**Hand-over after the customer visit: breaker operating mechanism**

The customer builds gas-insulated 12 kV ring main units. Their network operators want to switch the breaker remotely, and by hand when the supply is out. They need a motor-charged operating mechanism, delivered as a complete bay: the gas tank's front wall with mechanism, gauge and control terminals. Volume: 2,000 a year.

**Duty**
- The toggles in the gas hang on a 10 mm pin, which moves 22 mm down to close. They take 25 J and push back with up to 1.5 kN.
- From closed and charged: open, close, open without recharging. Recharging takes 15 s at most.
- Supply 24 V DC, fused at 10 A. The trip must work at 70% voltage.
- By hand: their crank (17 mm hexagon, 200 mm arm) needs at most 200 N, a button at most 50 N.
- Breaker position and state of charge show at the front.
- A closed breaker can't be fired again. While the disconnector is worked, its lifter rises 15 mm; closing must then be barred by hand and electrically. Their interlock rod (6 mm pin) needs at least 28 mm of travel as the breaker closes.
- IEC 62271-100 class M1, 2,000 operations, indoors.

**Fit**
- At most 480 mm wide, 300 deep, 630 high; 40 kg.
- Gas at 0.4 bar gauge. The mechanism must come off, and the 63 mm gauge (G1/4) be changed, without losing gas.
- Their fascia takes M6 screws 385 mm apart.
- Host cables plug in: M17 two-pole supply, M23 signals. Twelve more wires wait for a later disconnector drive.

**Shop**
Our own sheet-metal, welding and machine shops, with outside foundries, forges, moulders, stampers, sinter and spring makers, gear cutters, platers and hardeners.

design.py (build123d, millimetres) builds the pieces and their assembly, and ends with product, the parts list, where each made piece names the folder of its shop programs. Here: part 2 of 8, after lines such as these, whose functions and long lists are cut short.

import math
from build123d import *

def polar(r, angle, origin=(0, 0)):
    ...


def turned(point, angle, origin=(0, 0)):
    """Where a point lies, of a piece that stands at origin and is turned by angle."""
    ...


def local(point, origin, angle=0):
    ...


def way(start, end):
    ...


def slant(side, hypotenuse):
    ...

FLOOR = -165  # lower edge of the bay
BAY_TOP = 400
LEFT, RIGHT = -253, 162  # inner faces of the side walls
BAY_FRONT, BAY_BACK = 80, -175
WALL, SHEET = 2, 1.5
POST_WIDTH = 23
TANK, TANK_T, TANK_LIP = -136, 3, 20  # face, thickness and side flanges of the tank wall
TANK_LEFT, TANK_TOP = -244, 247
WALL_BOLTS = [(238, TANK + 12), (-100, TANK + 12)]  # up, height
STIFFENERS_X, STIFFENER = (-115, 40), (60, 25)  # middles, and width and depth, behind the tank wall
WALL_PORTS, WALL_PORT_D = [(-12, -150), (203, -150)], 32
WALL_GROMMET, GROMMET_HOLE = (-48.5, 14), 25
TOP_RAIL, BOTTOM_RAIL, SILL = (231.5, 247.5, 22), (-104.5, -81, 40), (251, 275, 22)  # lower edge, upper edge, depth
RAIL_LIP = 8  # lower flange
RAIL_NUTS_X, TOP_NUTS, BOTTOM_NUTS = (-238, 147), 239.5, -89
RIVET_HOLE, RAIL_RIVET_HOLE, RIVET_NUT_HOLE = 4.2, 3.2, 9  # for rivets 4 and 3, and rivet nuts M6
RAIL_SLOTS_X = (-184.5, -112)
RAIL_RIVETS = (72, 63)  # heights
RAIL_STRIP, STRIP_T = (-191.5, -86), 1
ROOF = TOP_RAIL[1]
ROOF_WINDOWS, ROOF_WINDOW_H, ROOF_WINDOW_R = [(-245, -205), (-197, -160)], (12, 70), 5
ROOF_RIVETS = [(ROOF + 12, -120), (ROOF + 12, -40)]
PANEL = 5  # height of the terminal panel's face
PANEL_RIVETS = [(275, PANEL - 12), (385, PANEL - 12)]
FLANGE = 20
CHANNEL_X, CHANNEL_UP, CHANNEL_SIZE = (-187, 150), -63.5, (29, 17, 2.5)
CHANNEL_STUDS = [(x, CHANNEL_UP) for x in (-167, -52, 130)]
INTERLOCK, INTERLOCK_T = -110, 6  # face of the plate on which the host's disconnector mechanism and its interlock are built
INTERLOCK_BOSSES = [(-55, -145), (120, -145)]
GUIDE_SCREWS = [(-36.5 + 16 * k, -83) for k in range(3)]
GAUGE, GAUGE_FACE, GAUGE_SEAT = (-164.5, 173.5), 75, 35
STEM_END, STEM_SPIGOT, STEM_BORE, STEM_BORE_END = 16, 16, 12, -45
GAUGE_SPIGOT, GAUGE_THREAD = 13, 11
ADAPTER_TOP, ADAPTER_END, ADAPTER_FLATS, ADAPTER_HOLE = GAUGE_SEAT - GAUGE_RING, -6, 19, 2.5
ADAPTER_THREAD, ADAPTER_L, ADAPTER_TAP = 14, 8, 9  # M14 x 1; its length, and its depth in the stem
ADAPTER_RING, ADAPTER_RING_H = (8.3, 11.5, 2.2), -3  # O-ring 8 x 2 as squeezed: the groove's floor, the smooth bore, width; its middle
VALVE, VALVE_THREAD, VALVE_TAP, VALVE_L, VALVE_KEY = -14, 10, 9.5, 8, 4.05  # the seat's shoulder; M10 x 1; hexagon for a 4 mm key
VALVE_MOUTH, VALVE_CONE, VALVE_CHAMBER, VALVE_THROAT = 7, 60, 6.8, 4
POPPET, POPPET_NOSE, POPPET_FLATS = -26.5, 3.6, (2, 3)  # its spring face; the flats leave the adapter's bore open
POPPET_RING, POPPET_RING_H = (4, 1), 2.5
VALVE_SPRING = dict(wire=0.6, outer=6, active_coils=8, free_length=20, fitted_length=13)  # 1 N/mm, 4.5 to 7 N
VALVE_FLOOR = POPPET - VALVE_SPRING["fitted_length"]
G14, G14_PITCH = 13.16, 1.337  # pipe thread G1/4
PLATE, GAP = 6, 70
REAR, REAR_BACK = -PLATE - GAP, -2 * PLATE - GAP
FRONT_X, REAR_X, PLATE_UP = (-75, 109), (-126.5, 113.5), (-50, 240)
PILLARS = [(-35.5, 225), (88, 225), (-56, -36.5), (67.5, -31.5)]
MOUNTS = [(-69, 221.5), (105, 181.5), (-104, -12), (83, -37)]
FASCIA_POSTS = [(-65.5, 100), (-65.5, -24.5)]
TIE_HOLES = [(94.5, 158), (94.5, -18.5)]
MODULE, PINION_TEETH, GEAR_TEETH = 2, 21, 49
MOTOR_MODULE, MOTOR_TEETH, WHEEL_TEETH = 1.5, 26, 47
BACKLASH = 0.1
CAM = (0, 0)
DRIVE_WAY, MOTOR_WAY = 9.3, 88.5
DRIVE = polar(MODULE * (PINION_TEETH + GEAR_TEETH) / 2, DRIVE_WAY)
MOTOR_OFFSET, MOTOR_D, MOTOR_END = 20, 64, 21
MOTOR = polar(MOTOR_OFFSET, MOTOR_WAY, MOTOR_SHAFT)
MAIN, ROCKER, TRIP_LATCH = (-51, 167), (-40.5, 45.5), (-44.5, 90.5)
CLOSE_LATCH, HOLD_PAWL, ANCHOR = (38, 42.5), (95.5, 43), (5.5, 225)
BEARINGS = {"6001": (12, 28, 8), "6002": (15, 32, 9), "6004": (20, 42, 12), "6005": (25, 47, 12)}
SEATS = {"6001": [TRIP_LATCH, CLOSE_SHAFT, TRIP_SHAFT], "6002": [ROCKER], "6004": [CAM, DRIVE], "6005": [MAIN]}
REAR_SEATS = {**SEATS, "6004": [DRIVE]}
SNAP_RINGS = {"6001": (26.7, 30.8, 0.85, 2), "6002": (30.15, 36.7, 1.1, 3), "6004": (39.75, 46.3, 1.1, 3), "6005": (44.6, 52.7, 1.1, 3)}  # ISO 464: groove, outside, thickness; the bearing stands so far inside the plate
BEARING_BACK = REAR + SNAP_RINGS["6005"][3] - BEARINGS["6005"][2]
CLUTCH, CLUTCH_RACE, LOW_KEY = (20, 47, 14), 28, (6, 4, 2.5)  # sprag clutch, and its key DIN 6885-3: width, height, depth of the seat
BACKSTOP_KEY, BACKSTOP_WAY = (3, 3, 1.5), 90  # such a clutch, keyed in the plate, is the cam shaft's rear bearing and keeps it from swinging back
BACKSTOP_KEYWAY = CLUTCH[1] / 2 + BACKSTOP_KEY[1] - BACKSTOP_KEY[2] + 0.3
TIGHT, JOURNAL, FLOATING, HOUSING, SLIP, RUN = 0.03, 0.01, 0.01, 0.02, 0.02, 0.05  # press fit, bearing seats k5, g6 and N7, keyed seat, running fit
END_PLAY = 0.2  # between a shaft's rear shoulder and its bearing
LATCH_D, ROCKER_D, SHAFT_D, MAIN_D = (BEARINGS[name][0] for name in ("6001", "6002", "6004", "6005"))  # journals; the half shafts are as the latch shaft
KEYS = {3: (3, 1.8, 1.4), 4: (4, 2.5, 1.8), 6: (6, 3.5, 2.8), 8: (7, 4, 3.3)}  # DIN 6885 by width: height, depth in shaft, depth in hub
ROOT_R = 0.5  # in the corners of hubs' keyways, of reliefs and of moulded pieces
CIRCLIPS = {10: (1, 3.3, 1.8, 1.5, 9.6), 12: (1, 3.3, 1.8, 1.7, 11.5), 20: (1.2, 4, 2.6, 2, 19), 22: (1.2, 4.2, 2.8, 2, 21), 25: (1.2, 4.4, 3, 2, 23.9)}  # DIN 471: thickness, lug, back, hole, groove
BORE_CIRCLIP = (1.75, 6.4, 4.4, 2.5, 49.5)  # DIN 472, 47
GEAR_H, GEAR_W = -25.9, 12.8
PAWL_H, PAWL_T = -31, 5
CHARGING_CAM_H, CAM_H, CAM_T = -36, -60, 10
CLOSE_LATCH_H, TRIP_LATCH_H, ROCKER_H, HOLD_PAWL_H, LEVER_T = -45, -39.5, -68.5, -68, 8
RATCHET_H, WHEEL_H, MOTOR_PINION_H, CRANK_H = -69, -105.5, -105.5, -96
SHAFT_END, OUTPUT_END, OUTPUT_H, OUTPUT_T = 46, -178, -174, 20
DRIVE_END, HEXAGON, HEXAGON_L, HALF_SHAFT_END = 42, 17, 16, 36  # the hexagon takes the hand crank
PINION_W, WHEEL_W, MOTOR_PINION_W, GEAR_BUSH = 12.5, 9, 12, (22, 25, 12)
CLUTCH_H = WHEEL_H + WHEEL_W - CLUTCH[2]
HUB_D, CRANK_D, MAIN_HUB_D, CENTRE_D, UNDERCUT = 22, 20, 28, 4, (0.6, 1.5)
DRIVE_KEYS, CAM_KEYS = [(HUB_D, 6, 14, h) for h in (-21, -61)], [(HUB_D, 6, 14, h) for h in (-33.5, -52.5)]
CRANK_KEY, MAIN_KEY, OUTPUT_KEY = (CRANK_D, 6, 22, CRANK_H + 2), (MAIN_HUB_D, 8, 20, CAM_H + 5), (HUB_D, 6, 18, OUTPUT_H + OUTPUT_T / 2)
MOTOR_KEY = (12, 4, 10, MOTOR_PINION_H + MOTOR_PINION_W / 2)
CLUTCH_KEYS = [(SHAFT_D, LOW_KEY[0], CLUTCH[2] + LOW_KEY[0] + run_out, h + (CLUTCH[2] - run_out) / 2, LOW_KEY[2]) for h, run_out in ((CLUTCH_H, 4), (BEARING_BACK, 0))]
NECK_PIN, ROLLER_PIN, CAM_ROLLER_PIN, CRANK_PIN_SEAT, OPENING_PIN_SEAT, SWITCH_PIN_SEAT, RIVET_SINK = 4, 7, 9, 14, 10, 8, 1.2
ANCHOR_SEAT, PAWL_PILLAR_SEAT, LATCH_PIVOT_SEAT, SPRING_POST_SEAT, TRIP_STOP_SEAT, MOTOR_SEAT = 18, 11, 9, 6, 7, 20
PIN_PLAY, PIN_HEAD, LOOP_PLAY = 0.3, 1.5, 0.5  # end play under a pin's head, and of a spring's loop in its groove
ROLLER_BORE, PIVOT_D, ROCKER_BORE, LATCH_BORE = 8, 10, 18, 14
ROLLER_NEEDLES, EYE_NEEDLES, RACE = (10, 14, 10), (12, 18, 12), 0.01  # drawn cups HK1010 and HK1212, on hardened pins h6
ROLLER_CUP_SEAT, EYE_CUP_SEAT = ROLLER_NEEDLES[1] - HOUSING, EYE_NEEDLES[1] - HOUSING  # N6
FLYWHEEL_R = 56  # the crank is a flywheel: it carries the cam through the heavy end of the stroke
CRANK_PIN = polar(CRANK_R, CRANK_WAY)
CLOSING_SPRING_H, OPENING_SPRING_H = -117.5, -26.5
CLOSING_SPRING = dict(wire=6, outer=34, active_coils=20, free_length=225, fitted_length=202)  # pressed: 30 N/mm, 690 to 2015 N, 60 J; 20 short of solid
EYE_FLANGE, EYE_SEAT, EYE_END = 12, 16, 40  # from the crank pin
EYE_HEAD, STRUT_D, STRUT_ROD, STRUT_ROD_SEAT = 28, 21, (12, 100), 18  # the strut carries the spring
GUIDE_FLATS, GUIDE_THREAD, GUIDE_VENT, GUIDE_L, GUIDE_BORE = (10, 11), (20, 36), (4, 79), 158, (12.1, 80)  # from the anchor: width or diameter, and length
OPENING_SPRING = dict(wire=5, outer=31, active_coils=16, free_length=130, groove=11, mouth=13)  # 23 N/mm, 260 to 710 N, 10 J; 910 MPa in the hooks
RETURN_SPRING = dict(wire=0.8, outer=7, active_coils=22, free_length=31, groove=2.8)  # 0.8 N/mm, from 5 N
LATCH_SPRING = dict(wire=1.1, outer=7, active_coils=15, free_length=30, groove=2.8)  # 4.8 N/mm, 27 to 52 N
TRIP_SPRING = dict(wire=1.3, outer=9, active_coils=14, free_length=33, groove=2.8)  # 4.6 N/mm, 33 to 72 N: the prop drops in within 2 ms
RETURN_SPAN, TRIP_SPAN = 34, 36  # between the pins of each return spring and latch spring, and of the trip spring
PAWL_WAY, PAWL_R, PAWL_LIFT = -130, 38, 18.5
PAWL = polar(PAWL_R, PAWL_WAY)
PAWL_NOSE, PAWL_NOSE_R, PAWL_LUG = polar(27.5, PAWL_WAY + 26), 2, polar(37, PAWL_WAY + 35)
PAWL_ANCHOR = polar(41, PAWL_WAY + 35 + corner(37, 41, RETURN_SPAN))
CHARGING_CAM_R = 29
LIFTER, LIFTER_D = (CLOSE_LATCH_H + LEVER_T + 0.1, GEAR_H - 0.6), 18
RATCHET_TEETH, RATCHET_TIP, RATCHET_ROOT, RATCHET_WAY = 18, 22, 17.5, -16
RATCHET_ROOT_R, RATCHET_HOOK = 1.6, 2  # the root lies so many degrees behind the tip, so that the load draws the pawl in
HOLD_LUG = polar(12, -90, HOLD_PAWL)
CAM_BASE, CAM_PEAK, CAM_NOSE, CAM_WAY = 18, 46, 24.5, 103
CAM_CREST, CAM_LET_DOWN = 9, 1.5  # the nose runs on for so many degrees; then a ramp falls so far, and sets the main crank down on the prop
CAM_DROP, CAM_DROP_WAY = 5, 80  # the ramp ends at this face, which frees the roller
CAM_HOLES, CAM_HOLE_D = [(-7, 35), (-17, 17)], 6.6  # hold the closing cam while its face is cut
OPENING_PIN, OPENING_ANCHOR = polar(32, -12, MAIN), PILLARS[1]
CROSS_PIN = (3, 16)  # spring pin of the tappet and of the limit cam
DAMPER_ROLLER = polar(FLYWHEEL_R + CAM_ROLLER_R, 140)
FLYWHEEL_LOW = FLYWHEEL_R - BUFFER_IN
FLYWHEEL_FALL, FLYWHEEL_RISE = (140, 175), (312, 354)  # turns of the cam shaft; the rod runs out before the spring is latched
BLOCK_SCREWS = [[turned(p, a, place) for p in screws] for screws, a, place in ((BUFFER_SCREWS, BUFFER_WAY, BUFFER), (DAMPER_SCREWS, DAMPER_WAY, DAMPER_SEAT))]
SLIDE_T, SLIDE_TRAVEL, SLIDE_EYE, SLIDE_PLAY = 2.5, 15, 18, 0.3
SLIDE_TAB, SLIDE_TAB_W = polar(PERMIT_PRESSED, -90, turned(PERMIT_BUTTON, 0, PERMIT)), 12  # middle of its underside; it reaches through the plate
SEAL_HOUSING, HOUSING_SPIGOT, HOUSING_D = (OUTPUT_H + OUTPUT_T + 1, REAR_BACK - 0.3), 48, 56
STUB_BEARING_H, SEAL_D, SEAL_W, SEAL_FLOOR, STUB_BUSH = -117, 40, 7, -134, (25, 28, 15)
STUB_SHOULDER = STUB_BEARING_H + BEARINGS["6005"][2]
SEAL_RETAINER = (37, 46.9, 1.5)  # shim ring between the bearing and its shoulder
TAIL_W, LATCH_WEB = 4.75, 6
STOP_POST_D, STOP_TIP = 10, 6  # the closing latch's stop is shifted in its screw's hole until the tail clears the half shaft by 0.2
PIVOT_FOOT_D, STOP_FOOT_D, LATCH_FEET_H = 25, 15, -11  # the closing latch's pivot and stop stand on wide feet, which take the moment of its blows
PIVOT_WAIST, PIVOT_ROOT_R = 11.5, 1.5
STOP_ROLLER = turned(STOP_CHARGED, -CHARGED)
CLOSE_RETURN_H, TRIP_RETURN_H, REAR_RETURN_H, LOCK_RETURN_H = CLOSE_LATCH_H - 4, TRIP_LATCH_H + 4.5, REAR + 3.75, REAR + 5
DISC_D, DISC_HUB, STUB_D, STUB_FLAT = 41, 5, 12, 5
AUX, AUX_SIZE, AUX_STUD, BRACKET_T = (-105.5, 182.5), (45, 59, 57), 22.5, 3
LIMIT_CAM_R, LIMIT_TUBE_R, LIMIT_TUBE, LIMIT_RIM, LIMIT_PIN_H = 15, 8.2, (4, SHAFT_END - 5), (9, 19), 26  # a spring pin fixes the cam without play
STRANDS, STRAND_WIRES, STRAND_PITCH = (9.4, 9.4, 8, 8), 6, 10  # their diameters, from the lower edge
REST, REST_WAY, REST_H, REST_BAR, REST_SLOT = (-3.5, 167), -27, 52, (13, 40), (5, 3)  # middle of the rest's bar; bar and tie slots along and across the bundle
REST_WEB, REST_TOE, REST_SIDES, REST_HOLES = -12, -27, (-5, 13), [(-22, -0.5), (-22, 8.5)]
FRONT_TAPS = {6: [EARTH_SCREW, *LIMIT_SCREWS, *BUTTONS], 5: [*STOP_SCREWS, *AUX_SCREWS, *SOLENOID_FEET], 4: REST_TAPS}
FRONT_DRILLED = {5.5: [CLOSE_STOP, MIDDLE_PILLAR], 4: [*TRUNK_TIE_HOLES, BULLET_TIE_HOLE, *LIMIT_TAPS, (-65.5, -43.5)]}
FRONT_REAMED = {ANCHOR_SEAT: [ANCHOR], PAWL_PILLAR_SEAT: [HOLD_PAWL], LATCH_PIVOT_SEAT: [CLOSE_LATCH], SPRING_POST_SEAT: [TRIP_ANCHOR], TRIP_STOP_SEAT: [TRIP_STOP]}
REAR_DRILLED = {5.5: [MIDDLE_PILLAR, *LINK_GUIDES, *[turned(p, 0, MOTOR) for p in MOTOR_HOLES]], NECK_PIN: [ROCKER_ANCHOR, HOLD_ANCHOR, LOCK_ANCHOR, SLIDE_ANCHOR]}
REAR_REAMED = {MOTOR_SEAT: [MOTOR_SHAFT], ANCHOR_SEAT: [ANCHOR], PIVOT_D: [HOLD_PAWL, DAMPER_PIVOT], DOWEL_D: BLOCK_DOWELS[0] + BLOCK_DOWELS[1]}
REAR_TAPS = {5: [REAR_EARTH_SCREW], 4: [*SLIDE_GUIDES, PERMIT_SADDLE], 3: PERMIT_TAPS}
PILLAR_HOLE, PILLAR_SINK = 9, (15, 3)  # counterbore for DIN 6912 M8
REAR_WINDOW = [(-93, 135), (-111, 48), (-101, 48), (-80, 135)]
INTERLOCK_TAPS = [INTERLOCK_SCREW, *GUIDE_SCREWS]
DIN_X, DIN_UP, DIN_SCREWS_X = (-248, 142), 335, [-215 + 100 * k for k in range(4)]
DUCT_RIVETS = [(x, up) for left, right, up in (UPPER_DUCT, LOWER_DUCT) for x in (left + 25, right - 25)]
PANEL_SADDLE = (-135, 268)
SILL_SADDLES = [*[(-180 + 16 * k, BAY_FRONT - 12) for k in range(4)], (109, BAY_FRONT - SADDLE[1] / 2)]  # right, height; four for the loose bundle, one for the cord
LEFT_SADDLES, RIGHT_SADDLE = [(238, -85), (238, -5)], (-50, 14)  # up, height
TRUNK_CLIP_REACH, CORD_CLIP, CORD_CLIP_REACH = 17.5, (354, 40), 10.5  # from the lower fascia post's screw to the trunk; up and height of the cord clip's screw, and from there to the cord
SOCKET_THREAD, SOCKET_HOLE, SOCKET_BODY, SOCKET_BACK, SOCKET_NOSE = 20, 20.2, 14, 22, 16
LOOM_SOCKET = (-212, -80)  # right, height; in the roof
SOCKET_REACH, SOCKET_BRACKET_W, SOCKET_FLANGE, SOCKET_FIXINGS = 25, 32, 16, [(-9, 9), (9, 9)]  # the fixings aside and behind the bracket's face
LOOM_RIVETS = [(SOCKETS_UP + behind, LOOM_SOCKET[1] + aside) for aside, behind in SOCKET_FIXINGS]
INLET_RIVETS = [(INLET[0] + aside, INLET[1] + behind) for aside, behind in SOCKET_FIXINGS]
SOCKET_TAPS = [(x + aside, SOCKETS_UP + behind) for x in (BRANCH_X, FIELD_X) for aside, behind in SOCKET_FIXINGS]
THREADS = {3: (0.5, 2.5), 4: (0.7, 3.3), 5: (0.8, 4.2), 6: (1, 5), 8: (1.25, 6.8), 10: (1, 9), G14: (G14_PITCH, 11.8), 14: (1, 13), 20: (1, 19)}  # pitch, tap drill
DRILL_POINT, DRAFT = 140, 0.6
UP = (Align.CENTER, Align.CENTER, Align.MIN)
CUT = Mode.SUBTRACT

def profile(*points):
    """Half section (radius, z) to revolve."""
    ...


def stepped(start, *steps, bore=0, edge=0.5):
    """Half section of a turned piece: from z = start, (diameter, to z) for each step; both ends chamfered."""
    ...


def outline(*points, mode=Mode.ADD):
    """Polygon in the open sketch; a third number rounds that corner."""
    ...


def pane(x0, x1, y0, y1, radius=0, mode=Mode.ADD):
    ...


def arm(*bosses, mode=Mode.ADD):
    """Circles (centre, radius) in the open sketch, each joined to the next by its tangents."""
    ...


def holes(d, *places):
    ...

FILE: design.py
def keyway(d, width, mode=Mode.ADD):
    """In a hub of that bore, toward +x."""
    pane(0, d / 2 + KEYS[width][2], -width / 2, width / 2, ROOT_R, mode)


def keyed_bore(d, width, angle=0):
    Circle(d / 2, mode=CUT)
    with Locations(Rot(0, 0, angle)):
        keyway(d, width, CUT)


def folded(plane, t, *points):
    """Section of a sheet along its middle line, bent at an inside radius of one thickness."""
    sides = []
    for side in (1, -1):
        row = [polar(side * t / 2, way(*points[:2]) + 90, points[0])]
        for a, b, c in zip(points, points[1:], points[2:]):
            bend = (way(b, c) - way(a, b) + 180) % 360 - 180
            row.append((*polar(side * t / 2 / math.cos(math.radians(bend / 2)), way(a, b) + 90 + bend / 2, b), t if bend * side > 0 else 2 * t))
        sides.append([*row, polar(side * t / 2, way(*points[-2:]) + 90, points[-1])])
    with BuildSketch(plane) as section:
        outline(*sides[0], *sides[1][::-1])
    return section.sketch


def block(x0, x1, y0, y1, z0, z1, mode=Mode.ADD):
    with Locations(((x0 + x1) / 2, (y0 + y1) / 2, (z0 + z1) / 2)):
        Box(abs(x1 - x0), abs(y1 - y0), abs(z1 - z0), mode=mode)


def rounds(d, z0, z1, *places, mode=Mode.ADD):
    with Locations(*[(x, y, min(z0, z1)) for x, y in places or [(0, 0)]]):
        Cylinder(d / 2, abs(z1 - z0), align=UP, mode=mode)


def drill(d, start, direction, depth):
    with Locations(Plane(start, z_dir=direction)):
        Cylinder(d / 2, depth, align=UP, mode=CUT)


def tapped(d, face, depth, *places):
    """Blind thread from the face at that height, downward if depth is negative. The tap drill runs on for three pitches."""
    (pitch, core), up = THREADS[d], math.copysign(1, depth)
    floor = abs(depth) + 3 * pitch
    tip = floor + core / 2 / math.tan(math.radians(DRILL_POINT / 2))
    half = profile(*[(r, face + up * z) for r, z in ((0, 0), (d / 2 + 0.3, 0), (d / 2, 0.3), (d / 2, abs(depth)), (core / 2, abs(depth)), (core / 2, floor), (0, tip))])
    hole = revolve(half, Axis.Z, mode=Mode.PRIVATE)
    with Locations(*places or [(0, 0)]):
        add(hole, mode=CUT)


def blind_hole(face, side, *steps):
    """Hole on z from that face, the way (1 or -1) of side: (diameter, depth) for each step, then the drill's point."""
    points, start = [], 0
    for d, depth in steps:
        points += [(d / 2, start), (d / 2, depth)]
        start = depth
    tip = start + steps[-1][0] / 2 / math.tan(math.radians(DRILL_POINT / 2))
    revolve(profile(*[(r, face + side * z) for r, z in ((0, 0), *points, (0, tip))]), Axis.Z, mode=CUT)


def lead_in(d, face, depth, edge=0.3):
    """Chamfer at the mouth of a bore on z, which runs from that face the way of depth."""
    revolve(profile((0, face), (d / 2 + edge, face), (d / 2, face + depth), (0, face + depth)), Axis.Z, mode=CUT)


def bevel(d, face, length, edge):
    """Chamfer on a diameter round z, which runs from that face the way of length."""
    revolve(profile((d / 2 - edge, face), (d / 2 + edge, face), (d / 2 + edge, face + 2 * length)), Axis.Z, mode=CUT)


def rounded_corners(part, t, radius):
    """Rounds the outer corners of a sheet's cut edge."""
    square = lambda edge: all(face.geom_type == GeomType.PLANE for face in part.faces() if edge in face.edges())
    fillet([edge for edge in part.edges().filter_by(GeomType.LINE) if abs(edge.length - t) < 1e-6 and square(edge) and not edge.is_interior], radius)


def lean(height):
    """How far a moulded wall of that height leans."""
    return height * math.tan(math.radians(DRAFT))


def hexagon(flats, z0, z1, place=(0, 0), angle=0, mode=Mode.ADD):
    with BuildSketch(Plane.XY.offset(z0)) as section:
        with Locations(place):
            RegularPolygon(flats / 2, 6, major_radius=False, rotation=angle)
    extrude(section.sketch, z1 - z0, mode=mode)


def key_seat(d, width, length, middle, depth=None):
    """Keyway along a shaft, open toward +x."""
    with BuildSketch(Plane((d / 2 - (depth or KEYS[width][1]), 0, middle), x_dir=(0, 0, 1), z_dir=(1, 0, 0))) as slot:
        SlotOverall(length, width)
    extrude(slot.sketch, 10, mode=CUT)


def groove(d, width, middle):
    """Groove round z, down to diameter d."""
    revolve(stepped(middle - width / 2, (d + 12, middle + width / 2), bore=d, edge=0), Axis.Z, mode=CUT)


def undercut(d, shoulder, side):
    """Relief for the grinding wheel, on that side (1 or -1) of a shoulder."""
    groove(d - UNDERCUT[0], UNDERCUT[1], shoulder + side * UNDERCUT[1] / 2)


def centre_hole(face, side):
    """60 degrees; side is the way (1 or -1) into the piece."""
    revolve(profile((0, face), (CENTRE_D / 2, face), (0, face + side * CENTRE_D / 2 * math.sqrt(3))), Axis.Z, mode=CUT)


def rivet_head(d, face, side, mode=Mode.ADD):
    """Countersink on z that the end of a pin of that diameter is spread into."""
    return revolve(profile((0, face), (d / 2 + RIVET_SINK, face), (d / 2, face + side * RIVET_SINK), (0, face + side * RIVET_SINK)), Axis.Z, mode=mode)


def rivet_seats(d, face, side, *places):
    """Holes for riveted pins, countersunk in the face at that height, which looks the way (1 or -1) of side."""
    with Locations(*[Plane((*place, face), z_dir=(0, 0, side)) for place in places]):
        CounterSinkHole(d / 2, d / 2 + RIVET_SINK, counter_sink_angle=90)


def rounded_roots(radius):
    """Rounds every inside corner of the open sketch's outline."""
    offset(amount=radius)
    offset(amount=-radius)


def loop_groove(spring, middle):
    """Groove with a round floor, for the loop of a tension spring."""
    width = spring["wire"] + LOOP_PLAY
    with BuildSketch(Plane.XZ) as section:
        with Locations((spring["groove"] / 2 + width, middle)):
            SlotOverall(2 * width, width)
    revolve(section.sketch, Axis.Z, mode=CUT)


def circlip_groove(size, face):
    """For a circlip that bears on the rear side of the face at that height."""
    groove(CIRCLIPS[size][4], CIRCLIPS[size][0] + 0.1, face - CIRCLIPS[size][0] / 2 - 0.05)


def teeth(module, count):
    """Involute spur teeth, 20 degrees, in the open sketch; the first tooth stands on +x."""
    pitch = module * count / 2
    base, tip, root = pitch * math.cos(math.radians(20)), pitch + module, pitch - 1.25 * module
    involute = lambda r: math.tan(math.acos(base / r)) - math.acos(base / r)
    half = lambda r: math.degrees((math.pi * module / 2 - BACKLASH) / (2 * pitch) + involute(pitch) - involute(r))
    radii = [max(base, root) + (tip - max(base, root)) * (k / 4) ** 1.5 for k in range(5)]
    step, edges = 360 / count, []
    for k in range(count):
        rising, falling = ([polar(r, k * step + side * half(r)) for r in radii] for side in (-1, 1))
        feet = [polar(root, k * step + a) for a in (-half(radii[0]), half(radii[0]), step / 2, step - half(radii[0]))]
        edges += [Edge.make_spline([Vector(p) for p in flank]) for flank in (rising, falling[::-1])]
        edges += [Edge.make_three_point_arc(rising[-1], polar(tip, k * step), falling[-1]), Edge.make_three_point_arc(*feet[1:])]
        if root < base:
            edges += [Edge.make_line(feet[0], rising[0]), Edge.make_line(falling[0], feet[1])]
    face = Face(Wire.combine(edges)[0])
    add(face if face.normal_at().Z > 0 else -face)


def latch_tail(hub, reach):
    """Hub and tail along x. The edge y = 0 rests on the half shaft; the bevel behind the tip turns the half shaft aside on the way back."""
    Circle(hub / 2)
    outline((0, -TAIL_W), (reach - 2.2, -TAIL_W), (reach - 0.3, 0), (reach - 12, 0), (0, 10))


# ================================================================ bay
def make_tank_wall():
    with BuildPart() as wall:
        a, b, mid = TANK_LEFT + TANK_T / 2, RIGHT - TANK_T / 2, -TANK_T / 2
        extrude(folded(Plane.XZ.offset(-TANK_TOP), TANK_T, (a, TANK_LIP), (a, mid), (b, mid), (b, TANK_LIP)), TANK_TOP - FLOOR)
        rounds(HOUSING_SPIGOT + 0.2, -TANK_T, 0, MAIN, mode=CUT)  # seal housing
        rounds(STEM_SPIGOT + 0.2, -TANK_T, 0, GAUGE, mode=CUT)  # gauge stem
        for up, h in WALL_BOLTS:
            drill(6.6, (LEFT, up, h - TANK), (1, 0, 0), RIGHT - LEFT)
    return wall.part


def make_tank_stiffener():
    """Channel whose legs are stitch-welded behind the tank wall, against the gas pressure"""
    side, back = (STIFFENER[0] - TANK_T) / 2, TANK_T / 2 - STIFFENER[1]
    with BuildPart() as channel:
        extrude(folded(Plane.XZ.offset(10 - TANK_TOP), TANK_T, (-side, 0), (-side, back), (side, back), (side, 0)), TANK_TOP - FLOOR - 20)
    return channel.part


def side_wall(ports):
    """Drawn with x up and y as the height."""
    with BuildPart() as wall:
        with BuildSketch():
            outline((FLOOR, BAY_BACK), (ROOF + FLANGE, BAY_BACK), (ROOF + FLANGE, PANEL - FLANGE, 5), (BAY_TOP, PANEL - FLANGE, 5), (BAY_TOP, BAY_FRONT), (FLOOR, BAY_FRONT))
            holes(6.6, *WALL_BOLTS)
            holes(RIVET_HOLE, *ROOF_RIVETS, *PANEL_RIVETS)
            holes(RAIL_RIVET_HOLE, *rail_rivets())
            for d, place in ports:
                holes(d, place)
        extrude(amount=WALL)
    return wall.part


def rail_rivets():
    return [((low + high) / 2, h) for low, high, _ in (TOP_RAIL, BOTTOM_RAIL, SILL) for h in RAIL_RIVETS]


def make_left_wall():
    return side_wall([(GROMMET_HOLE, WALL_GROMMET), *[(WALL_PORT_D, p) for p in WALL_PORTS], *[(RIVET_HOLE, p) for p in LOOM_RIVETS + LEFT_SADDLES]])


def make_right_wall():
    return side_wall([(5.5, CORD_CLIP), *[(RIVET_HOLE, p) for p in (*INLET_RIVETS, RIGHT_SADDLE)]])


def make_front_post():
    with BuildPart() as post:
        with BuildSketch():
            pane(FLOOR, BAY_TOP, BAY_FRONT - POST_WIDTH, BAY_FRONT)
            holes(RAIL_RIVET_HOLE, *rail_rivets())
        extrude(amount=WALL)
    return post.part


def rail(low, high, depth, nuts=None, slots=()):
    """Channel open to the rear, with a tab folded back at each end; z = 0 is its face."""
    a, b, mid = LEFT + WALL, RIGHT - WALL, SHEET / 2
    with BuildPart() as bar:
        extrude(folded(Plane.YZ.offset(a + 4), SHEET, (low + mid, -RAIL_LIP), (low + mid, -mid), (high - mid, -mid), (high - mid, -depth)), b - a - 8)
        extrude(folded(Plane.XZ.offset(2 * SHEET - high), SHEET, (a + mid, -POST_WIDTH), (a + mid, -mid), (b - mid, -mid), (b - mid, -POST_WIDTH)), high - low - 4 * SHEET)
        rounded_corners(bar.part, SHEET, 1.5)
        if nuts:
            rounds(RIVET_NUT_HOLE, -SHEET, 0, *[(x, nuts) for x in RAIL_NUTS_X], mode=CUT)
        for h in RAIL_RIVETS:
            drill(RAIL_RIVET_HOLE, (a, (low + high) / 2, h - BAY_FRONT), (1, 0, 0), b - a)
        for x in slots:
            with BuildSketch():
                with Locations((x, nuts - 1.5)):
                    SlotOverall(9, 5, rotation=90)
            extrude(amount=-SHEET, mode=CUT)
    return bar.part


def make_top_rail():
    return rail(*TOP_RAIL, TOP_NUTS)


def make_bottom_rail():
    return rail(*BOTTOM_RAIL, BOTTOM_NUTS, RAIL_SLOTS_X)


def make_control_sill():
    with BuildPart() as sill:
        add(rail(*SILL))
        for x, h in SILL_SADDLES:
            drill(RIVET_HOLE, (x, SILL[1], h - BAY_FRONT), (0, -1, 0), SHEET)
    return sill.part


def make_rail_strip():
    with BuildPart() as strip:
        with BuildSketch():
            pane(*RAIL_STRIP, 0, 12, 1)
        extrude(amount=STRIP_T)
    return strip.part


def make_roof():
    """Floor of the control compartment; it lies flat, with y against the height."""
    a, b, mid = LEFT + SHEET / 2, RIGHT - SHEET / 2, SHEET / 2
    with BuildPart() as roof:
        extrude(folded(Plane.XZ.offset(TANK), SHEET, (a, FLANGE), (a, mid), (b, mid), (b, FLANGE)), -TANK - 25)
        block(LEFT + 2 * SHEET, RIGHT - 2 * SHEET, 3 - BAY_FRONT, 25, 0, SHEET)
        with BuildSketch():
            for x0, x1 in ROOF_WINDOWS:
                pane(x0, x1, -ROOF_WINDOW_H[1], -ROOF_WINDOW_H[0], ROOF_WINDOW_R)
            with Locations((LOOM_SOCKET[0], -LOOM_SOCKET[1])):
                Circle(SOCKET_HOLE / 2)
        extrude(amount=SHEET, mode=CUT)
        for up, h in ROOF_RIVETS:
            drill(RIVET_HOLE, (LEFT, -h, up - ROOF), (1, 0, 0), RIGHT - LEFT)
    return roof.part


def make_terminal_panel():
    a, b, mid = LEFT + SHEET / 2, RIGHT - SHEET / 2, -SHEET / 2
    with BuildPart() as panel:
        extrude(folded(Plane.XZ.offset(-BAY_TOP), SHEET, (a, -FLANGE), (a, mid), (b, mid), (b, -FLANGE)), BAY_TOP - ROOF - SHEET)
        rounded_corners(panel.part, SHEET, 2)
        rounds(RIVET_HOLE, -SHEET, 0, *[(x, DIN_UP) for x in DIN_SCREWS_X], *DUCT_RIVETS, PANEL_SADDLE, mode=CUT)
        for up, h in PANEL_RIVETS:
            drill(RIVET_HOLE, (LEFT, up, h - PANEL), (1, 0, 0), RIGHT - LEFT)
    return panel.part


def make_support_channel():
    width, depth, t = CHANNEL_SIZE
    side = (width - t) / 2
    with BuildPart() as channel:
        extrude(folded(Plane.YZ.offset(CHANNEL_X[0]), t, (-side, depth), (-side, t / 2), (side, t / 2), (side, depth)), CHANNEL_X[1] - CHANNEL_X[0])
        rounds(10, 0, t, *[(x, 0) for x, _ in CHANNEL_STUDS], mode=CUT)
    return channel.part


def make_interlock_plate():
    with BuildPart() as plate:
        with BuildSketch():
            pane(-104, 150, FLOOR + 5, -70.5, 8)
            holes(6, *INTERLOCK_TAPS)  # M6
            holes(4, *SOCKET_TAPS)  # M4
            holes(5, (-97.5, -79), (-94, -90))
            holes(9, *INTERLOCK_BOSSES)
        extrude(amount=-INTERLOCK_T)
    return plate.part


def make_guide_plate():
    with BuildPart() as plate:
        with BuildSketch():
            pane(-56.5, 16, -118, -74.5, 5)
            holes(6.6, *GUIDE_SCREWS)
        extrude(amount=BRACKET_T)
    return plate.part


def make_bundle_rest():
    """A Z that stands on the front plate; the bundle runs along x over its bar, and each strand is tied between two slots"""
    (length, across), (near, far), low, high = REST_BAR, REST_SIDES, WALL / 2, REST_H - WALL / 2
    with BuildPart() as rest:
        extrude(folded(Plane.XZ.offset(-far), WALL, (REST_TOE, low), (REST_WEB, low), (REST_WEB, high), (-length / 2, high)), far - near)
        with BuildSketch(Plane.XY.offset(REST_H - WALL)):
            Rectangle(length, across)
            with GridLocations(0, STRAND_PITCH, 1, len(STRANDS) + 1):
                RectangleRounded(*REST_SLOT, 1, mode=CUT)
        extrude(amount=WALL)
        corners = rest.edges().filter_by(Axis.Z).filter_by(lambda edge: abs(edge.center().X) > REST_SLOT[0] and edge.length < 2 * WALL and not edge.is_interior)
        fillet(corners, 3)
        rounds(4.5, 0, WALL, *REST_HOLES, mode=CUT)
    return rest.part


def make_socket_bracket():
    """Angle for a panel socket, whose flange lies on z = 0; the wall is at x = -SOCKET_REACH"""
    leg = WALL / 2 - SOCKET_REACH
    with BuildPart() as bracket:
        extrude(folded(Plane.XZ, WALL, (SOCKET_BRACKET_W / 2, WALL / 2), (leg, WALL / 2), (leg, -SOCKET_FLANGE)), SOCKET_BRACKET_W / 2, both=True)
        rounded_corners(bracket.part, WALL, 3)
        rounds(SOCKET_HOLE, 0, WALL, mode=CUT)
        for aside, behind in SOCKET_FIXINGS:
            drill(RIVET_HOLE, (-SOCKET_REACH, aside, -behind), (1, 0, 0), WALL)
    return bracket.part


def make_tank_boss():
    with BuildPart() as boss:
        revolve(stepped(0, (18, REAR_BACK - TANK)), Axis.Z)
        tapped(8, REAR_BACK - TANK, -16)
    return boss.part


def make_interlock_boss():
    top = INTERLOCK - INTERLOCK_T - TANK
    with BuildPart() as boss:
        revolve(stepped(0, (18, top), bore=8), Axis.Z)  # M8
        lead_in(8, top, -0.3)
    return boss.part


def make_tank_ring():
    with BuildPart() as ring:
        revolve(stepped(0, (40, 3), bore=29, edge=1), Axis.Z)
    return ring.part


def make_seal_housing():
    """From the gas outward: a bush, two lip seals 25 x 40 x 7 back to back with grease between them, and a bearing 6005"""
    (back, front), seat, shoulder = SEAL_HOUSING, BEARINGS["6005"][1] + SLIP, STUB_BEARING_H - SEAL_RETAINER[2]
    with BuildPart() as housing:
        revolve(stepped(back, (HOUSING_SPIGOT, TANK), (HOUSING_D, front), bore=STUB_BUSH[1]), Axis.Z)
        revolve(stepped(front, (seat, shoulder), (SEAL_D, SEAL_FLOOR), edge=0), Axis.Z, mode=CUT)
        rounds(BORE_CIRCLIP[4], STUB_SHOULDER, STUB_SHOULDER + BORE_CIRCLIP[0] + 0.1, mode=CUT)
        lead_in(seat, front, -0.5, 0.5)
        lead_in(SEAL_D, shoulder, -1, 0.35)
        lead_in(STUB_BUSH[1], back, 1, 0.35)
    return housing.part


def make_gauge_stem():
    """Carries the gas from the tank through the self-sealing valve to the gauge's adapter, whose O-ring seals in the smooth bore"""
    rear, (pitch, core), (fine, drilled) = TANK - TANK_T, THREADS[VALVE_THREAD], THREADS[ADAPTER_THREAD]
    mouth = STEM_END - ADAPTER_TAP - 3 * fine
    tip = STEM_BORE_END + STEM_BORE / 2 / math.tan(math.radians(DRILL_POINT / 2))
    with BuildPart() as stem:
        revolve(stepped(rear, (STEM_SPIGOT, TANK), (20, STEM_END), bore=VALVE_THROAT), Axis.Z)
        revolve(profile((0, rear), (STEM_BORE / 2, rear), (STEM_BORE / 2, STEM_BORE_END), (0, tip)), Axis.Z, mode=CUT)
        revolve(stepped(STEM_END, (ADAPTER_THREAD, STEM_END - ADAPTER_TAP), (drilled, mouth), (ADAPTER_RING[1], VALVE), (VALVE_THREAD, VALVE - VALVE_TAP), (core, VALVE - VALVE_TAP - 3 * pitch), (VALVE_CHAMBER, VALVE_FLOOR), edge=0), Axis.Z, mode=CUT)
        lead_in(ADAPTER_THREAD, STEM_END, -0.3)
        lead_in(ADAPTER_RING[1], mouth, -1.5, 0.5)
    return stem.part


def make_valve_seat():
    """Screwed into the stem with sealant. The gas passes the poppet's nose in the corners of the hexagon"""
    depth = VALVE_MOUTH / 2 / math.tan(math.radians(VALVE_CONE / 2))
    with BuildPart() as seat:
        revolve(stepped(-VALVE_L, (VALVE_THREAD, 0), (11, 2)), Axis.Z)
        groove(8.4, 2, -1)
        hexagon(VALVE_KEY, -VALVE_L, 2, mode=CUT)
        revolve(profile((0, -VALVE_L), (VALVE_MOUTH / 2, -VALVE_L), (0, depth - VALVE_L)), Axis.Z, mode=CUT)
    return seat.part


def make_valve_poppet():
    """z = 0 bears on the spring; its O-ring shuts in the seat's cone"""
    top, (across, length) = ADAPTER_END - POPPET, POPPET_FLATS
    with BuildPart() as poppet:
        revolve(stepped(-4, (4.5, 0), (6, POPPET_RING_H - POPPET_RING[1] / 2), (POPPET_RING[0], POPPET_RING_H + POPPET_RING[1] / 2), (4.6, 3.5), (POPPET_NOSE, top), edge=0.2), Axis.Z)
        for side in (1, -1):
            block(-3, 3, side * across / 2, side * 3, top - length, top, CUT)
    return poppet.part


def make_valve_spring():
    return compression_spring(VALVE_SPRING)


def make_gauge_adapter():
    """Turned from hexagon bar. The gauge stays screwed into it; its nose opens the valve, and its O-ring seals until the valve has shut"""
    foot, (floor, bore, width) = STEM_END - ADAPTER_L, ADAPTER_RING
    with BuildPart() as adapter:
        hexagon(ADAPTER_FLATS, STEM_END, ADAPTER_TOP)
        revolve(stepped(STEM_END, (1.16 * ADAPTER_FLATS, ADAPTER_TOP), edge=0.06 * ADAPTER_FLATS), Axis.Z, mode=Mode.INTERSECT)
        revolve(stepped(ADAPTER_END, (bore - 0.1, foot), (ADAPTER_THREAD, STEM_END)), Axis.Z)
        bevel(ADAPTER_THREAD, foot, 0.7, 0.7)
        groove(12.4, 2, STEM_END - 1)
        groove(floor, width + 0.4, ADAPTER_RING_H)
        tapped(G14, ADAPTER_TOP, -GAUGE_THREAD)
        rounds(ADAPTER_HOLE, ADAPTER_END, ADAPTER_TOP, mode=CUT)
    return adapter.part


# ================================================================ frame of the mechanism
def bearing_seats(seats):
    for name, places in seats.items():
        holes(BEARINGS[name][1] - HOUSING, *places)

def make_front_plate():
    (left, right), (low, high) = FRONT_X, PLATE_UP
    with BuildPart() as plate:
        with BuildSketch():
            outline((left, low, 16), (79, low, 8), (79, -28.5, 10), (right, -28.5, 8), (right, high, 22), (-47, high, 6), (-47, 213, 8), (left, 213, 3), (left, 3, 5), (-52, 3, 5), (-52, -17, 5), (left, -17, 4))
            with Locations(MAIN):
                Circle(30)  # metal round the main shaft's bearing
            bearing_seats(SEATS)
            holes(MOTOR_D + 2, MOTOR)
            holes(20, polar(33, -91, MOTOR))  # way out for the motor's leads
            holes(14, (-62.5, 67))
            arm((MOUNTS[1], 8.5), (polar(10, 0, MOUNTS[1]), 8.5), mode=CUT)  # way in for the mounting screw
            holes(8, *TIE_HOLES)
            holes(6.6, *FASCIA_POSTS)
            for d, places in [*FRONT_REAMED.items(), *FRONT_DRILLED.items(), *FRONT_TAPS.items()]:
                holes(d, *places)
        extrude(amount=-PLATE)
        with Locations(*PILLARS):
            CounterBoreHole(PILLAR_HOLE / 2, PILLAR_SINK[0] / 2, PILLAR_SINK[1])
        rivet_seats(LATCH_PIVOT_SEAT, 0, 1, CLOSE_LATCH)
    return plate.part


def make_rear_plate():
    with BuildPart() as plate:
        with BuildSketch():
            pane(*REAR_X, *PLATE_UP, 16)
            outline(*[(*p, 4) for p in REAR_WINDOW], mode=CUT)
            with Locations(SLIDE_TAB):
                pane(-SLIDE_TAB_W / 2 - 1.5, SLIDE_TAB_W / 2 + 1.5, -4, SLIDE_T + SLIDE_TRAVEL + 1.5, 1.5, CUT)
            bearing_seats(REAR_SEATS)
            holes(CLUTCH[1] - HOUSING, CAM)
            with Locations(Rot(0, 0, BACKSTOP_WAY)):
                pane(0, BACKSTOP_KEYWAY, -BACKSTOP_KEY[0] / 2, BACKSTOP_KEY[0] / 2, ROOT_R, CUT)
            holes(PILLAR_HOLE, *PILLARS, *MOUNTS)
            holes(6.6, *BLOCK_SCREWS[0], *BLOCK_SCREWS[1])
            for d, places in [*REAR_REAMED.items(), *REAR_DRILLED.items(), *REAR_TAPS.items()]:
                holes(d, *places)
        extrude(amount=-PLATE)
    return plate.part


def pillar(d, thread, depth):
    with BuildPart() as post:
        revolve(stepped(0, (d, GAP)), Axis.Z)
        tapped(thread, 0, depth)
        tapped(thread, GAP, -depth)
    return post.part


def make_pillar():
    return pillar(16, 8, 17)


def make_middle_pillar():
    """Ties the plates together between the half shafts and the motor's opening."""
    return pillar(13, 5, 12)


def make_anchor_pillar():
    """Stands in both plates and carries the closing spring's strut behind them."""
    shoulder, clip = (CLOSING_SPRING_H + side * (GUIDE_FLATS[0] + PIN_PLAY) / 2 for side in (1, -1))
    with BuildPart() as pillar:
        revolve(stepped(0, (ANCHOR_SEAT - RUN, -PLATE), (21, REAR), (ANCHOR_SEAT - RUN, shoulder), (PIVOT_D - RUN, clip - 3)), Axis.Z)
        bevel(ANCHOR_SEAT - RUN, shoulder, 1, 1)
        circlip_groove(PIVOT_D, clip)
    return pillar.part


def make_opening_anchor():
    """The pillar that carries the opening spring"""
    with BuildPart() as post:
        add(make_pillar())
        loop_groove(OPENING_SPRING, OPENING_SPRING_H - REAR)
    return post.part


def make_fascia_post():
    with BuildPart() as post:
        revolve(stepped(0, (13.5, 36), (10, 42), edge=0.8), Axis.Z)
        tapped(6, 0, 13)
    return post.part


def make_stop_post():
    """The closing latch falls back on it; the neck beyond takes the latch's spring"""
    with BuildPart() as post:
        revolve(stepped(-PLATE, (STOP_FOOT_D, LATCH_FEET_H), (STOP_POST_D, CLOSE_LATCH_H + LEVER_T + 1), (STOP_TIP, CLOSE_LATCH_H - 0.3), (NECK_PIN, CLOSE_RETURN_H - 2.5)), Axis.Z)
        loop_groove(LATCH_SPRING, CLOSE_RETURN_H)
        tapped(5, -PLATE, -11)
    return post.part


def make_trip_stop():
    """Its spigot stands in a reamed hole; the padded tip stands in the trip latch's slot"""
    with BuildPart() as post:
        revolve(stepped(-0.5, (TRIP_STOP_SEAT - SLIP, -PLATE), (15, TRIP_LATCH_H + LEVER_T + 0.5), (STOP_TIP, TRIP_LATCH_H + 0.5)), Axis.Z)
        tapped(5, -0.5, -16)
    return post.part


def make_spring_post():
    with BuildPart() as post:
        revolve(stepped(0, (SPRING_POST_SEAT + TIGHT, -PLATE), (8, TRIP_LATCH_H + LEVER_T + 1), (4, TRIP_RETURN_H - 2.5)), Axis.Z)
        loop_groove(TRIP_SPRING, TRIP_RETURN_H)
    return post.part


def make_latch_pivot():
    """Pivot of the closing latch and of the pawl lifter, pressed into the front plate and riveted flush; the charging gear's teeth pass over it."""
    with BuildPart() as pivot:
        revolve(stepped(0, (LATCH_PIVOT_SEAT + TIGHT, -PLATE), (PIVOT_FOOT_D, LATCH_FEET_H), (PIVOT_WAIST, LIFTER[1] + 0.1), (PIVOT_D - RUN, CLOSE_LATCH_H - 2.6)), Axis.Z)
        fillet(pivot.edges().filter_by(GeomType.CIRCLE).sort_by_distance((PIVOT_WAIST / 2, 0, LATCH_FEET_H))[0], PIVOT_ROOT_R)
        rivet_head(LATCH_PIVOT_SEAT, 0, -1)
        circlip_groove(10, CLOSE_LATCH_H - 0.1)
    return pivot.part


def make_pawl_lifter():
    """Goes on after the charging gear, and lifts the drive pawl once the spring is past dead centre"""
    return ring(PIVOT_D, LIFTER_D, LIFTER[1] - LIFTER[0], 0.3)


def make_pawl_pillar():
    with BuildPart() as pillar:
        revolve(stepped(0, (PAWL_PILLAR_SEAT + TIGHT, -PLATE), (14, HOLD_PAWL_H + LEVER_T + 0.1), (PIVOT_D - RUN, REAR_BACK)), Axis.Z)
        circlip_groove(10, HOLD_PAWL_H - 0.1)
    return pillar.part


# ================================================================ charging drive
def rear_shoulder(name):
    """Height of a shaft's shoulder in front of that rear bearing."""
    return REAR + SNAP_RINGS[name][3] + END_PLAY


def make_drive_shaft():
    front, rear = -13, rear_shoulder("6004")
    with BuildPart() as shaft:
        revolve(stepped(DRIVE_END, (SHAFT_D - SLIP, 0), (SHAFT_D + JOURNAL, front), (HUB_D - SLIP, GEAR_H + 0.4), (26, RATCHET_H + CAM_T), (HUB_D - SLIP, rear), (SHAFT_D - FLOATING, CLUTCH_H - 3.5)), Axis.Z)
        with BuildSketch(Plane.XY.offset(DRIVE_END)):
            Circle(11)
            RegularPolygon(HEXAGON / 2, 6, major_radius=False, rotation=-DRIVE_WAY, mode=CUT)
        extrude(amount=-HEXAGON_L, mode=CUT)
        bevel(SHAFT_D, DRIVE_END, -1.2, 1.8)
        undercut(SHAFT_D, front, 1)
        undercut(SHAFT_D, rear, -1)
        for key in (*DRIVE_KEYS, CLUTCH_KEYS[0]):
            key_seat(*key)
        circlip_groove(HUB_D, RATCHET_H)
        circlip_groove(SHAFT_D, CLUTCH_H)
    return shaft.part


def make_drive_pinion():
    with BuildPart() as gear:
        with BuildSketch():
            teeth(MODULE, PINION_TEETH)
            keyed_bore(HUB_D, 6)
        extrude(amount=PINION_W)
    return gear.part


def make_charging_gear():
    with BuildPart() as gear:
        with BuildSketch():
            teeth(MODULE, GEAR_TEETH)
            holes(GEAR_BUSH[1], CAM)
            holes(ROLLER_PIN, local(PAWL, CAM, DRIVE_WAY))
            holes(NECK_PIN, local(PAWL_ANCHOR, CAM, DRIVE_WAY))
        extrude(amount=GEAR_W)
        lead_in(GEAR_BUSH[1], 0, 0.4, 0.4)
    return gear.part


def make_motor_wheel():
    with BuildPart() as gear:
        with BuildSketch():
            teeth(MOTOR_MODULE, WHEEL_TEETH)
            Circle((CLUTCH[1] - TIGHT) / 2, mode=CUT)  # sprag clutch 20 x 47 x 14
        extrude(amount=WHEEL_W)
        lead_in(CLUTCH[1] - TIGHT, 0, 1)
    return gear.part


def make_wheel_spacer():
    return ring(SHAFT_D + 0.1, 26, BEARING_BACK - CLUTCH_H - CLUTCH[2], 0.3)


def make_motor_pinion():
    with BuildPart() as gear:
        with BuildSketch():
            teeth(MOTOR_MODULE, MOTOR_TEETH)
            keyed_bore(*MOTOR_KEY[:2])
        extrude(amount=MOTOR_PINION_W)
    return gear.part


def make_ratchet_wheel():
    tooth = ((RATCHET_TIP, 0, 0.2), (RATCHET_ROOT, RATCHET_HOOK, RATCHET_ROOT_R))
    with BuildPart() as wheel:
        with BuildSketch():
            outline(*[(*polar(r, RATCHET_WAY - DRIVE_WAY - hook + k * 360 / RATCHET_TEETH), radius) for k in range(RATCHET_TEETH) for r, hook, radius in tooth])
            keyed_bore(HUB_D, 6)
        extrude(amount=CAM_T)
    return wheel.part


def make_holding_pawl():
    nose = local(turned((20.45, 1.9), RATCHET_WAY, DRIVE), HOLD_PAWL)
    with BuildPart() as pawl:
        with BuildSketch():
            arm(((0, 0), 8.5), ((1.5, -31), 4), (nose, RATCHET_ROOT_R + 0.2))
            rounded_roots(3.5)
            holes(PIVOT_D, (0, 0))
            holes(NECK_PIN, local(HOLD_LUG, HOLD_PAWL))
        extrude(amount=LEVER_T)
    return pawl.part


def indicator_stub(start):
    """The flat from that height on, and the M4 hole, for an indicator disc."""
    block(STUB_FLAT, STUB_D, -STUB_D, STUB_D, start, SHAFT_END, CUT)
    tapped(4, SHAFT_END, -10)


def limit_pin_hole():
    drill(CROSS_PIN[0], (STUB_D, 0, LIMIT_PIN_H), (-1, 0, 0), 2 * STUB_D)


def make_cam_shaft():
    front, rear, end = -13, BEARING_BACK + CLUTCH[2] + END_PLAY, CRANK_H - 3
    with BuildPart() as shaft:
        revolve(stepped(SHAFT_END, (STUB_D - RUN, LIMIT_TUBE[0]), (SHAFT_D - SLIP, 0), (SHAFT_D + JOURNAL, front), (HUB_D - RUN, CHARGING_CAM_H), (26, CAM_H + CAM_T), (HUB_D - SLIP, rear), (SHAFT_D - FLOATING, end)), Axis.Z)
        indicator_stub(LIMIT_TUBE[0])
        limit_pin_hole()
        undercut(SHAFT_D, front, 1)
        undercut(SHAFT_D, rear, -1)
        for key in (*CAM_KEYS, CLUTCH_KEYS[1], CRANK_KEY):
            key_seat(*key)
        circlip_groove(HUB_D, CAM_H)
        circlip_groove(CRANK_D, CRANK_H)
        centre_hole(end, 1)
    return shaft.part


def make_charging_cam():
    """The drive pawl pushes squarely on its one tooth; it carries the stop roller."""
    seat = PAWL_NOSE_R + 0.2
    face, ramp = polar(12, way(PAWL, PAWL_NOSE) - 90, PAWL_NOSE), polar(20, way(CAM, PAWL_NOSE) - 88, PAWL_NOSE)
    with BuildPart() as cam:
        with BuildSketch():
            Circle(CHARGING_CAM_R)
            arm((face, seat), (PAWL_NOSE, seat), (ramp, seat), mode=CUT)
            keyed_bore(HUB_D, 6)
            holes(ROLLER_PIN, STOP_ROLLER)
        extrude(amount=CAM_T)
    return cam.part


def make_drive_pawl():
    """x points away from the cam shaft."""
    knee, nose, lug = (local(p, PAWL, PAWL_WAY) for p in (polar(35, PAWL_WAY + 17), PAWL_NOSE, PAWL_LUG))
    with BuildPart() as pawl:
        with BuildSketch():
            arm(((9.4, -10.5), 2.5), ((0, 0), 7), (knee, 4), (nose, PAWL_NOSE_R))
            arm((knee, 3.6), (lug, 3.5))
            rounded_roots(2.2)
            holes(ROLLER_BORE, (0, 0))
            holes(NECK_PIN, lug)
        extrude(amount=PAWL_T)
    return pawl.part


def make_closing_cam():
    """Base circle, straight flank, nose, let-down ramp and drop."""
    tip, foot = (polar(r, CAM_DROP_WAY - slant(CAM_DROP, r)) for r in (CAM_PEAK - CAM_LET_DOWN, CAM_BASE))
    crest = CAM_WAY - CAM_CREST
    nose, flank = polar(CAM_PEAK - CAM_NOSE, CAM_WAY), CAM_WAY + 90 + slant(CAM_NOSE - CAM_BASE, CAM_PEAK - CAM_NOSE)
    with BuildPart() as cam:
        with BuildSketch() as face:
            with BuildLine():
                Line(foot, tip)
                TangentArc(polar(CAM_NOSE, crest, nose), tip, tangent=polar(1, crest - 90))
                CenterArc(nose, CAM_NOSE, crest, flank - crest)
                Line(polar(CAM_NOSE, flank, nose), polar(CAM_BASE, flank))
                ThreePointArc(polar(CAM_BASE, flank), (CAM_BASE, 0), foot)
            make_face()
            for place, radius in ((tip, 2), (foot, 12)):
                fillet(face.vertices().sort_by_distance((*place, 0))[0], radius)
            keyed_bore(HUB_D, 6)
            holes(CAM_HOLE_D, *CAM_HOLES)
        extrude(amount=CAM_T)
    return cam.part


def flywheel_ramps():
    """Start, middle and end of the rim's fall and of its rise."""
    radii = (FLYWHEEL_R, (FLYWHEEL_R + FLYWHEEL_LOW) / 2, FLYWHEEL_LOW)
    return [[polar(r, way(CAM, DAMPER_ROLLER) - turn) for r, turn in zip(radii[::order], (start, (start + end) / 2, end))] for (start, end), order in ((FLYWHEEL_FALL, 1), (FLYWHEEL_RISE, -1))]


def make_spring_crank():
    """A flywheel, whose rim is the cam of the closing damper."""
    fall, rise = flywheel_ramps()
    with BuildPart() as crank:
        with BuildSketch() as rim:
            with BuildLine():
                for ramp, following, r in ((fall, rise, FLYWHEEL_LOW), (rise, fall, FLYWHEEL_R)):
                    ThreePointArc(*ramp)
                    RadiusArc(ramp[-1], following[0], r)
            make_face()
            for place, radius in ((fall[0], 10), (fall[-1], 20), (rise[0], 30), (rise[-1], 10)):
                fillet(rim.vertices().sort_by_distance((*place, 0))[0], radius)
            keyed_bore(CRANK_D, 6)
        extrude(amount=CAM_T)
        rivet_seats(CRANK_PIN_SEAT, CAM_T, 1, CRANK_PIN)
    return crank.part


def make_crank_pin():
    """Pressed into the crank and riveted flush; the needles of the spring's eye run on its hardened end."""
    race, _, width = EYE_NEEDLES
    shoulder, clip = (CLOSING_SPRING_H + side * (width + PIN_PLAY) / 2 for side in (1, -1))
    with BuildPart() as pin:
        revolve(stepped(CRANK_H + CAM_T, (CRANK_PIN_SEAT + TIGHT, CRANK_H), (17, shoulder), (race - RACE, clip - 3)), Axis.Z)
        rivet_head(CRANK_PIN_SEAT, CRANK_H + CAM_T, -1)
        undercut(race, shoulder, -1)
        circlip_groove(race, clip)
    return pin.part


def strut_eye(bore, width, end):
    """Two flats up to z = end, and the bore through them along y."""
    for side in (1, -1):
        block(-20, 20, side * width / 2, side * 20, -20, end, CUT)
    drill(bore, (0, -width, 0), (0, 1, 0), 2 * width)


def make_spring_eye():
    """z runs from the crank pin along the spring, which stands on its flange; the strut's rod is pressed into its spigot."""
    with BuildPart() as eye:
        revolve(stepped(-13, (EYE_HEAD, EYE_FLANGE), (33, EYE_SEAT), (STRUT_D, EYE_END), edge=1.5), Axis.Z)
        strut_eye(EYE_CUP_SEAT, EYE_NEEDLES[2], EYE_FLANGE)
        blind_hole(EYE_END, -1, (STRUT_ROD[0], STRUT_ROD_SEAT), (STRUT_ROD[0] - 0.2, STRUT_ROD_SEAT + 2))
        lead_in(STRUT_ROD[0], EYE_END, -0.3)
    return eye.part


def make_spring_guide():
    """z runs from the anchor along the spring. Two nuts on its M20 x 1 set the spring; the strut's rod slides in its bore, which a cross hole vents."""
    (width, flats), (d, end) = GUIDE_FLATS, GUIDE_THREAD
    with BuildPart() as guide:
        revolve(stepped(-10, (18.5, flats), (d, end), (STRUT_D, GUIDE_L), edge=1.5), Axis.Z)
        groove(18.5, 2, end - 1)
        strut_eye(PIVOT_D, width, flats)
        blind_hole(GUIDE_L, -1, GUIDE_BORE, (GUIDE_BORE[0] - 0.2, GUIDE_BORE[1] + 2))
        lead_in(GUIDE_BORE[0], GUIDE_L, -0.3)
        drill(GUIDE_VENT[0], (0, 0, GUIDE_VENT[1]), (0, 1, 0), STRUT_D)
    return guide.part


def hooked_length(spring, span):
    return span + spring["groove"] + spring["wire"]


def tension_spring(spring, span):
    """Coils as a plain tube, and a loop at each end round pins that are span apart; a mouth toward +x makes the loops open hooks."""
    wire, outer, length = spring["wire"], spring["outer"], hooked_length(spring, span)
    mean = outer - wire
    with BuildPart() as coil:
        with Locations(*[Pos(0, 0, z) * Rot(90, 0, 0) for z in (mean / 2, length - mean / 2)]):
            Torus(mean / 2, wire / 2)
        block(-outer, outer, -wire, wire, 0, length, Mode.INTERSECT)
        if mouth := spring.get("mouth"):
            for z in (mean - mouth, length - mean):
                block(0, outer, -wire, wire, z, z + mouth, CUT)
        for z in (mean, length - mean - wire):
            block(-mean / 2, mean / 2, -0.6 * wire, 0.6 * wire, z, z + wire)
        revolve(stepped(mean, (outer, length - mean), bore=outer - 2 * wire, edge=0), Axis.Z)
    return coil.part


def compression_spring(spring):
    with BuildPart() as coil:
        revolve(stepped(0, (spring["outer"], spring["fitted_length"]), bore=spring["outer"] - 2 * spring["wire"], edge=0), Axis.Z)
    return coil.part


def make_closing_spring():
    return compression_spring(CLOSING_SPRING)


def make_opening_spring():
    return tension_spring(OPENING_SPRING, math.dist(OPENING_PIN, OPENING_ANCHOR))


def make_return_spring():
    return tension_spring(RETURN_SPRING, RETURN_SPAN)


def make_latch_spring():
    return tension_spring(LATCH_SPRING, RETURN_SPAN)


def make_trip_spring():
    return tension_spring(TRIP_SPRING, TRIP_SPAN)


# ================================================================ rocker, main shaft, output, latches
def ring(bore, d, length, edge=0):
    with BuildPart() as part:
        revolve(stepped(0, (d, length), bore=bore, edge=edge), Axis.Z)
    return part.part


def relief(d, shoulder):
    """Corners of a rounded relief for the grinding wheel, under a shoulder."""
    floor = (d - UNDERCUT[0]) / 2
    return [(d / 2, shoulder - UNDERCUT[1]), (floor, shoulder - 2 * ROOT_R, ROOT_R), (floor, shoulder, ROOT_R)]
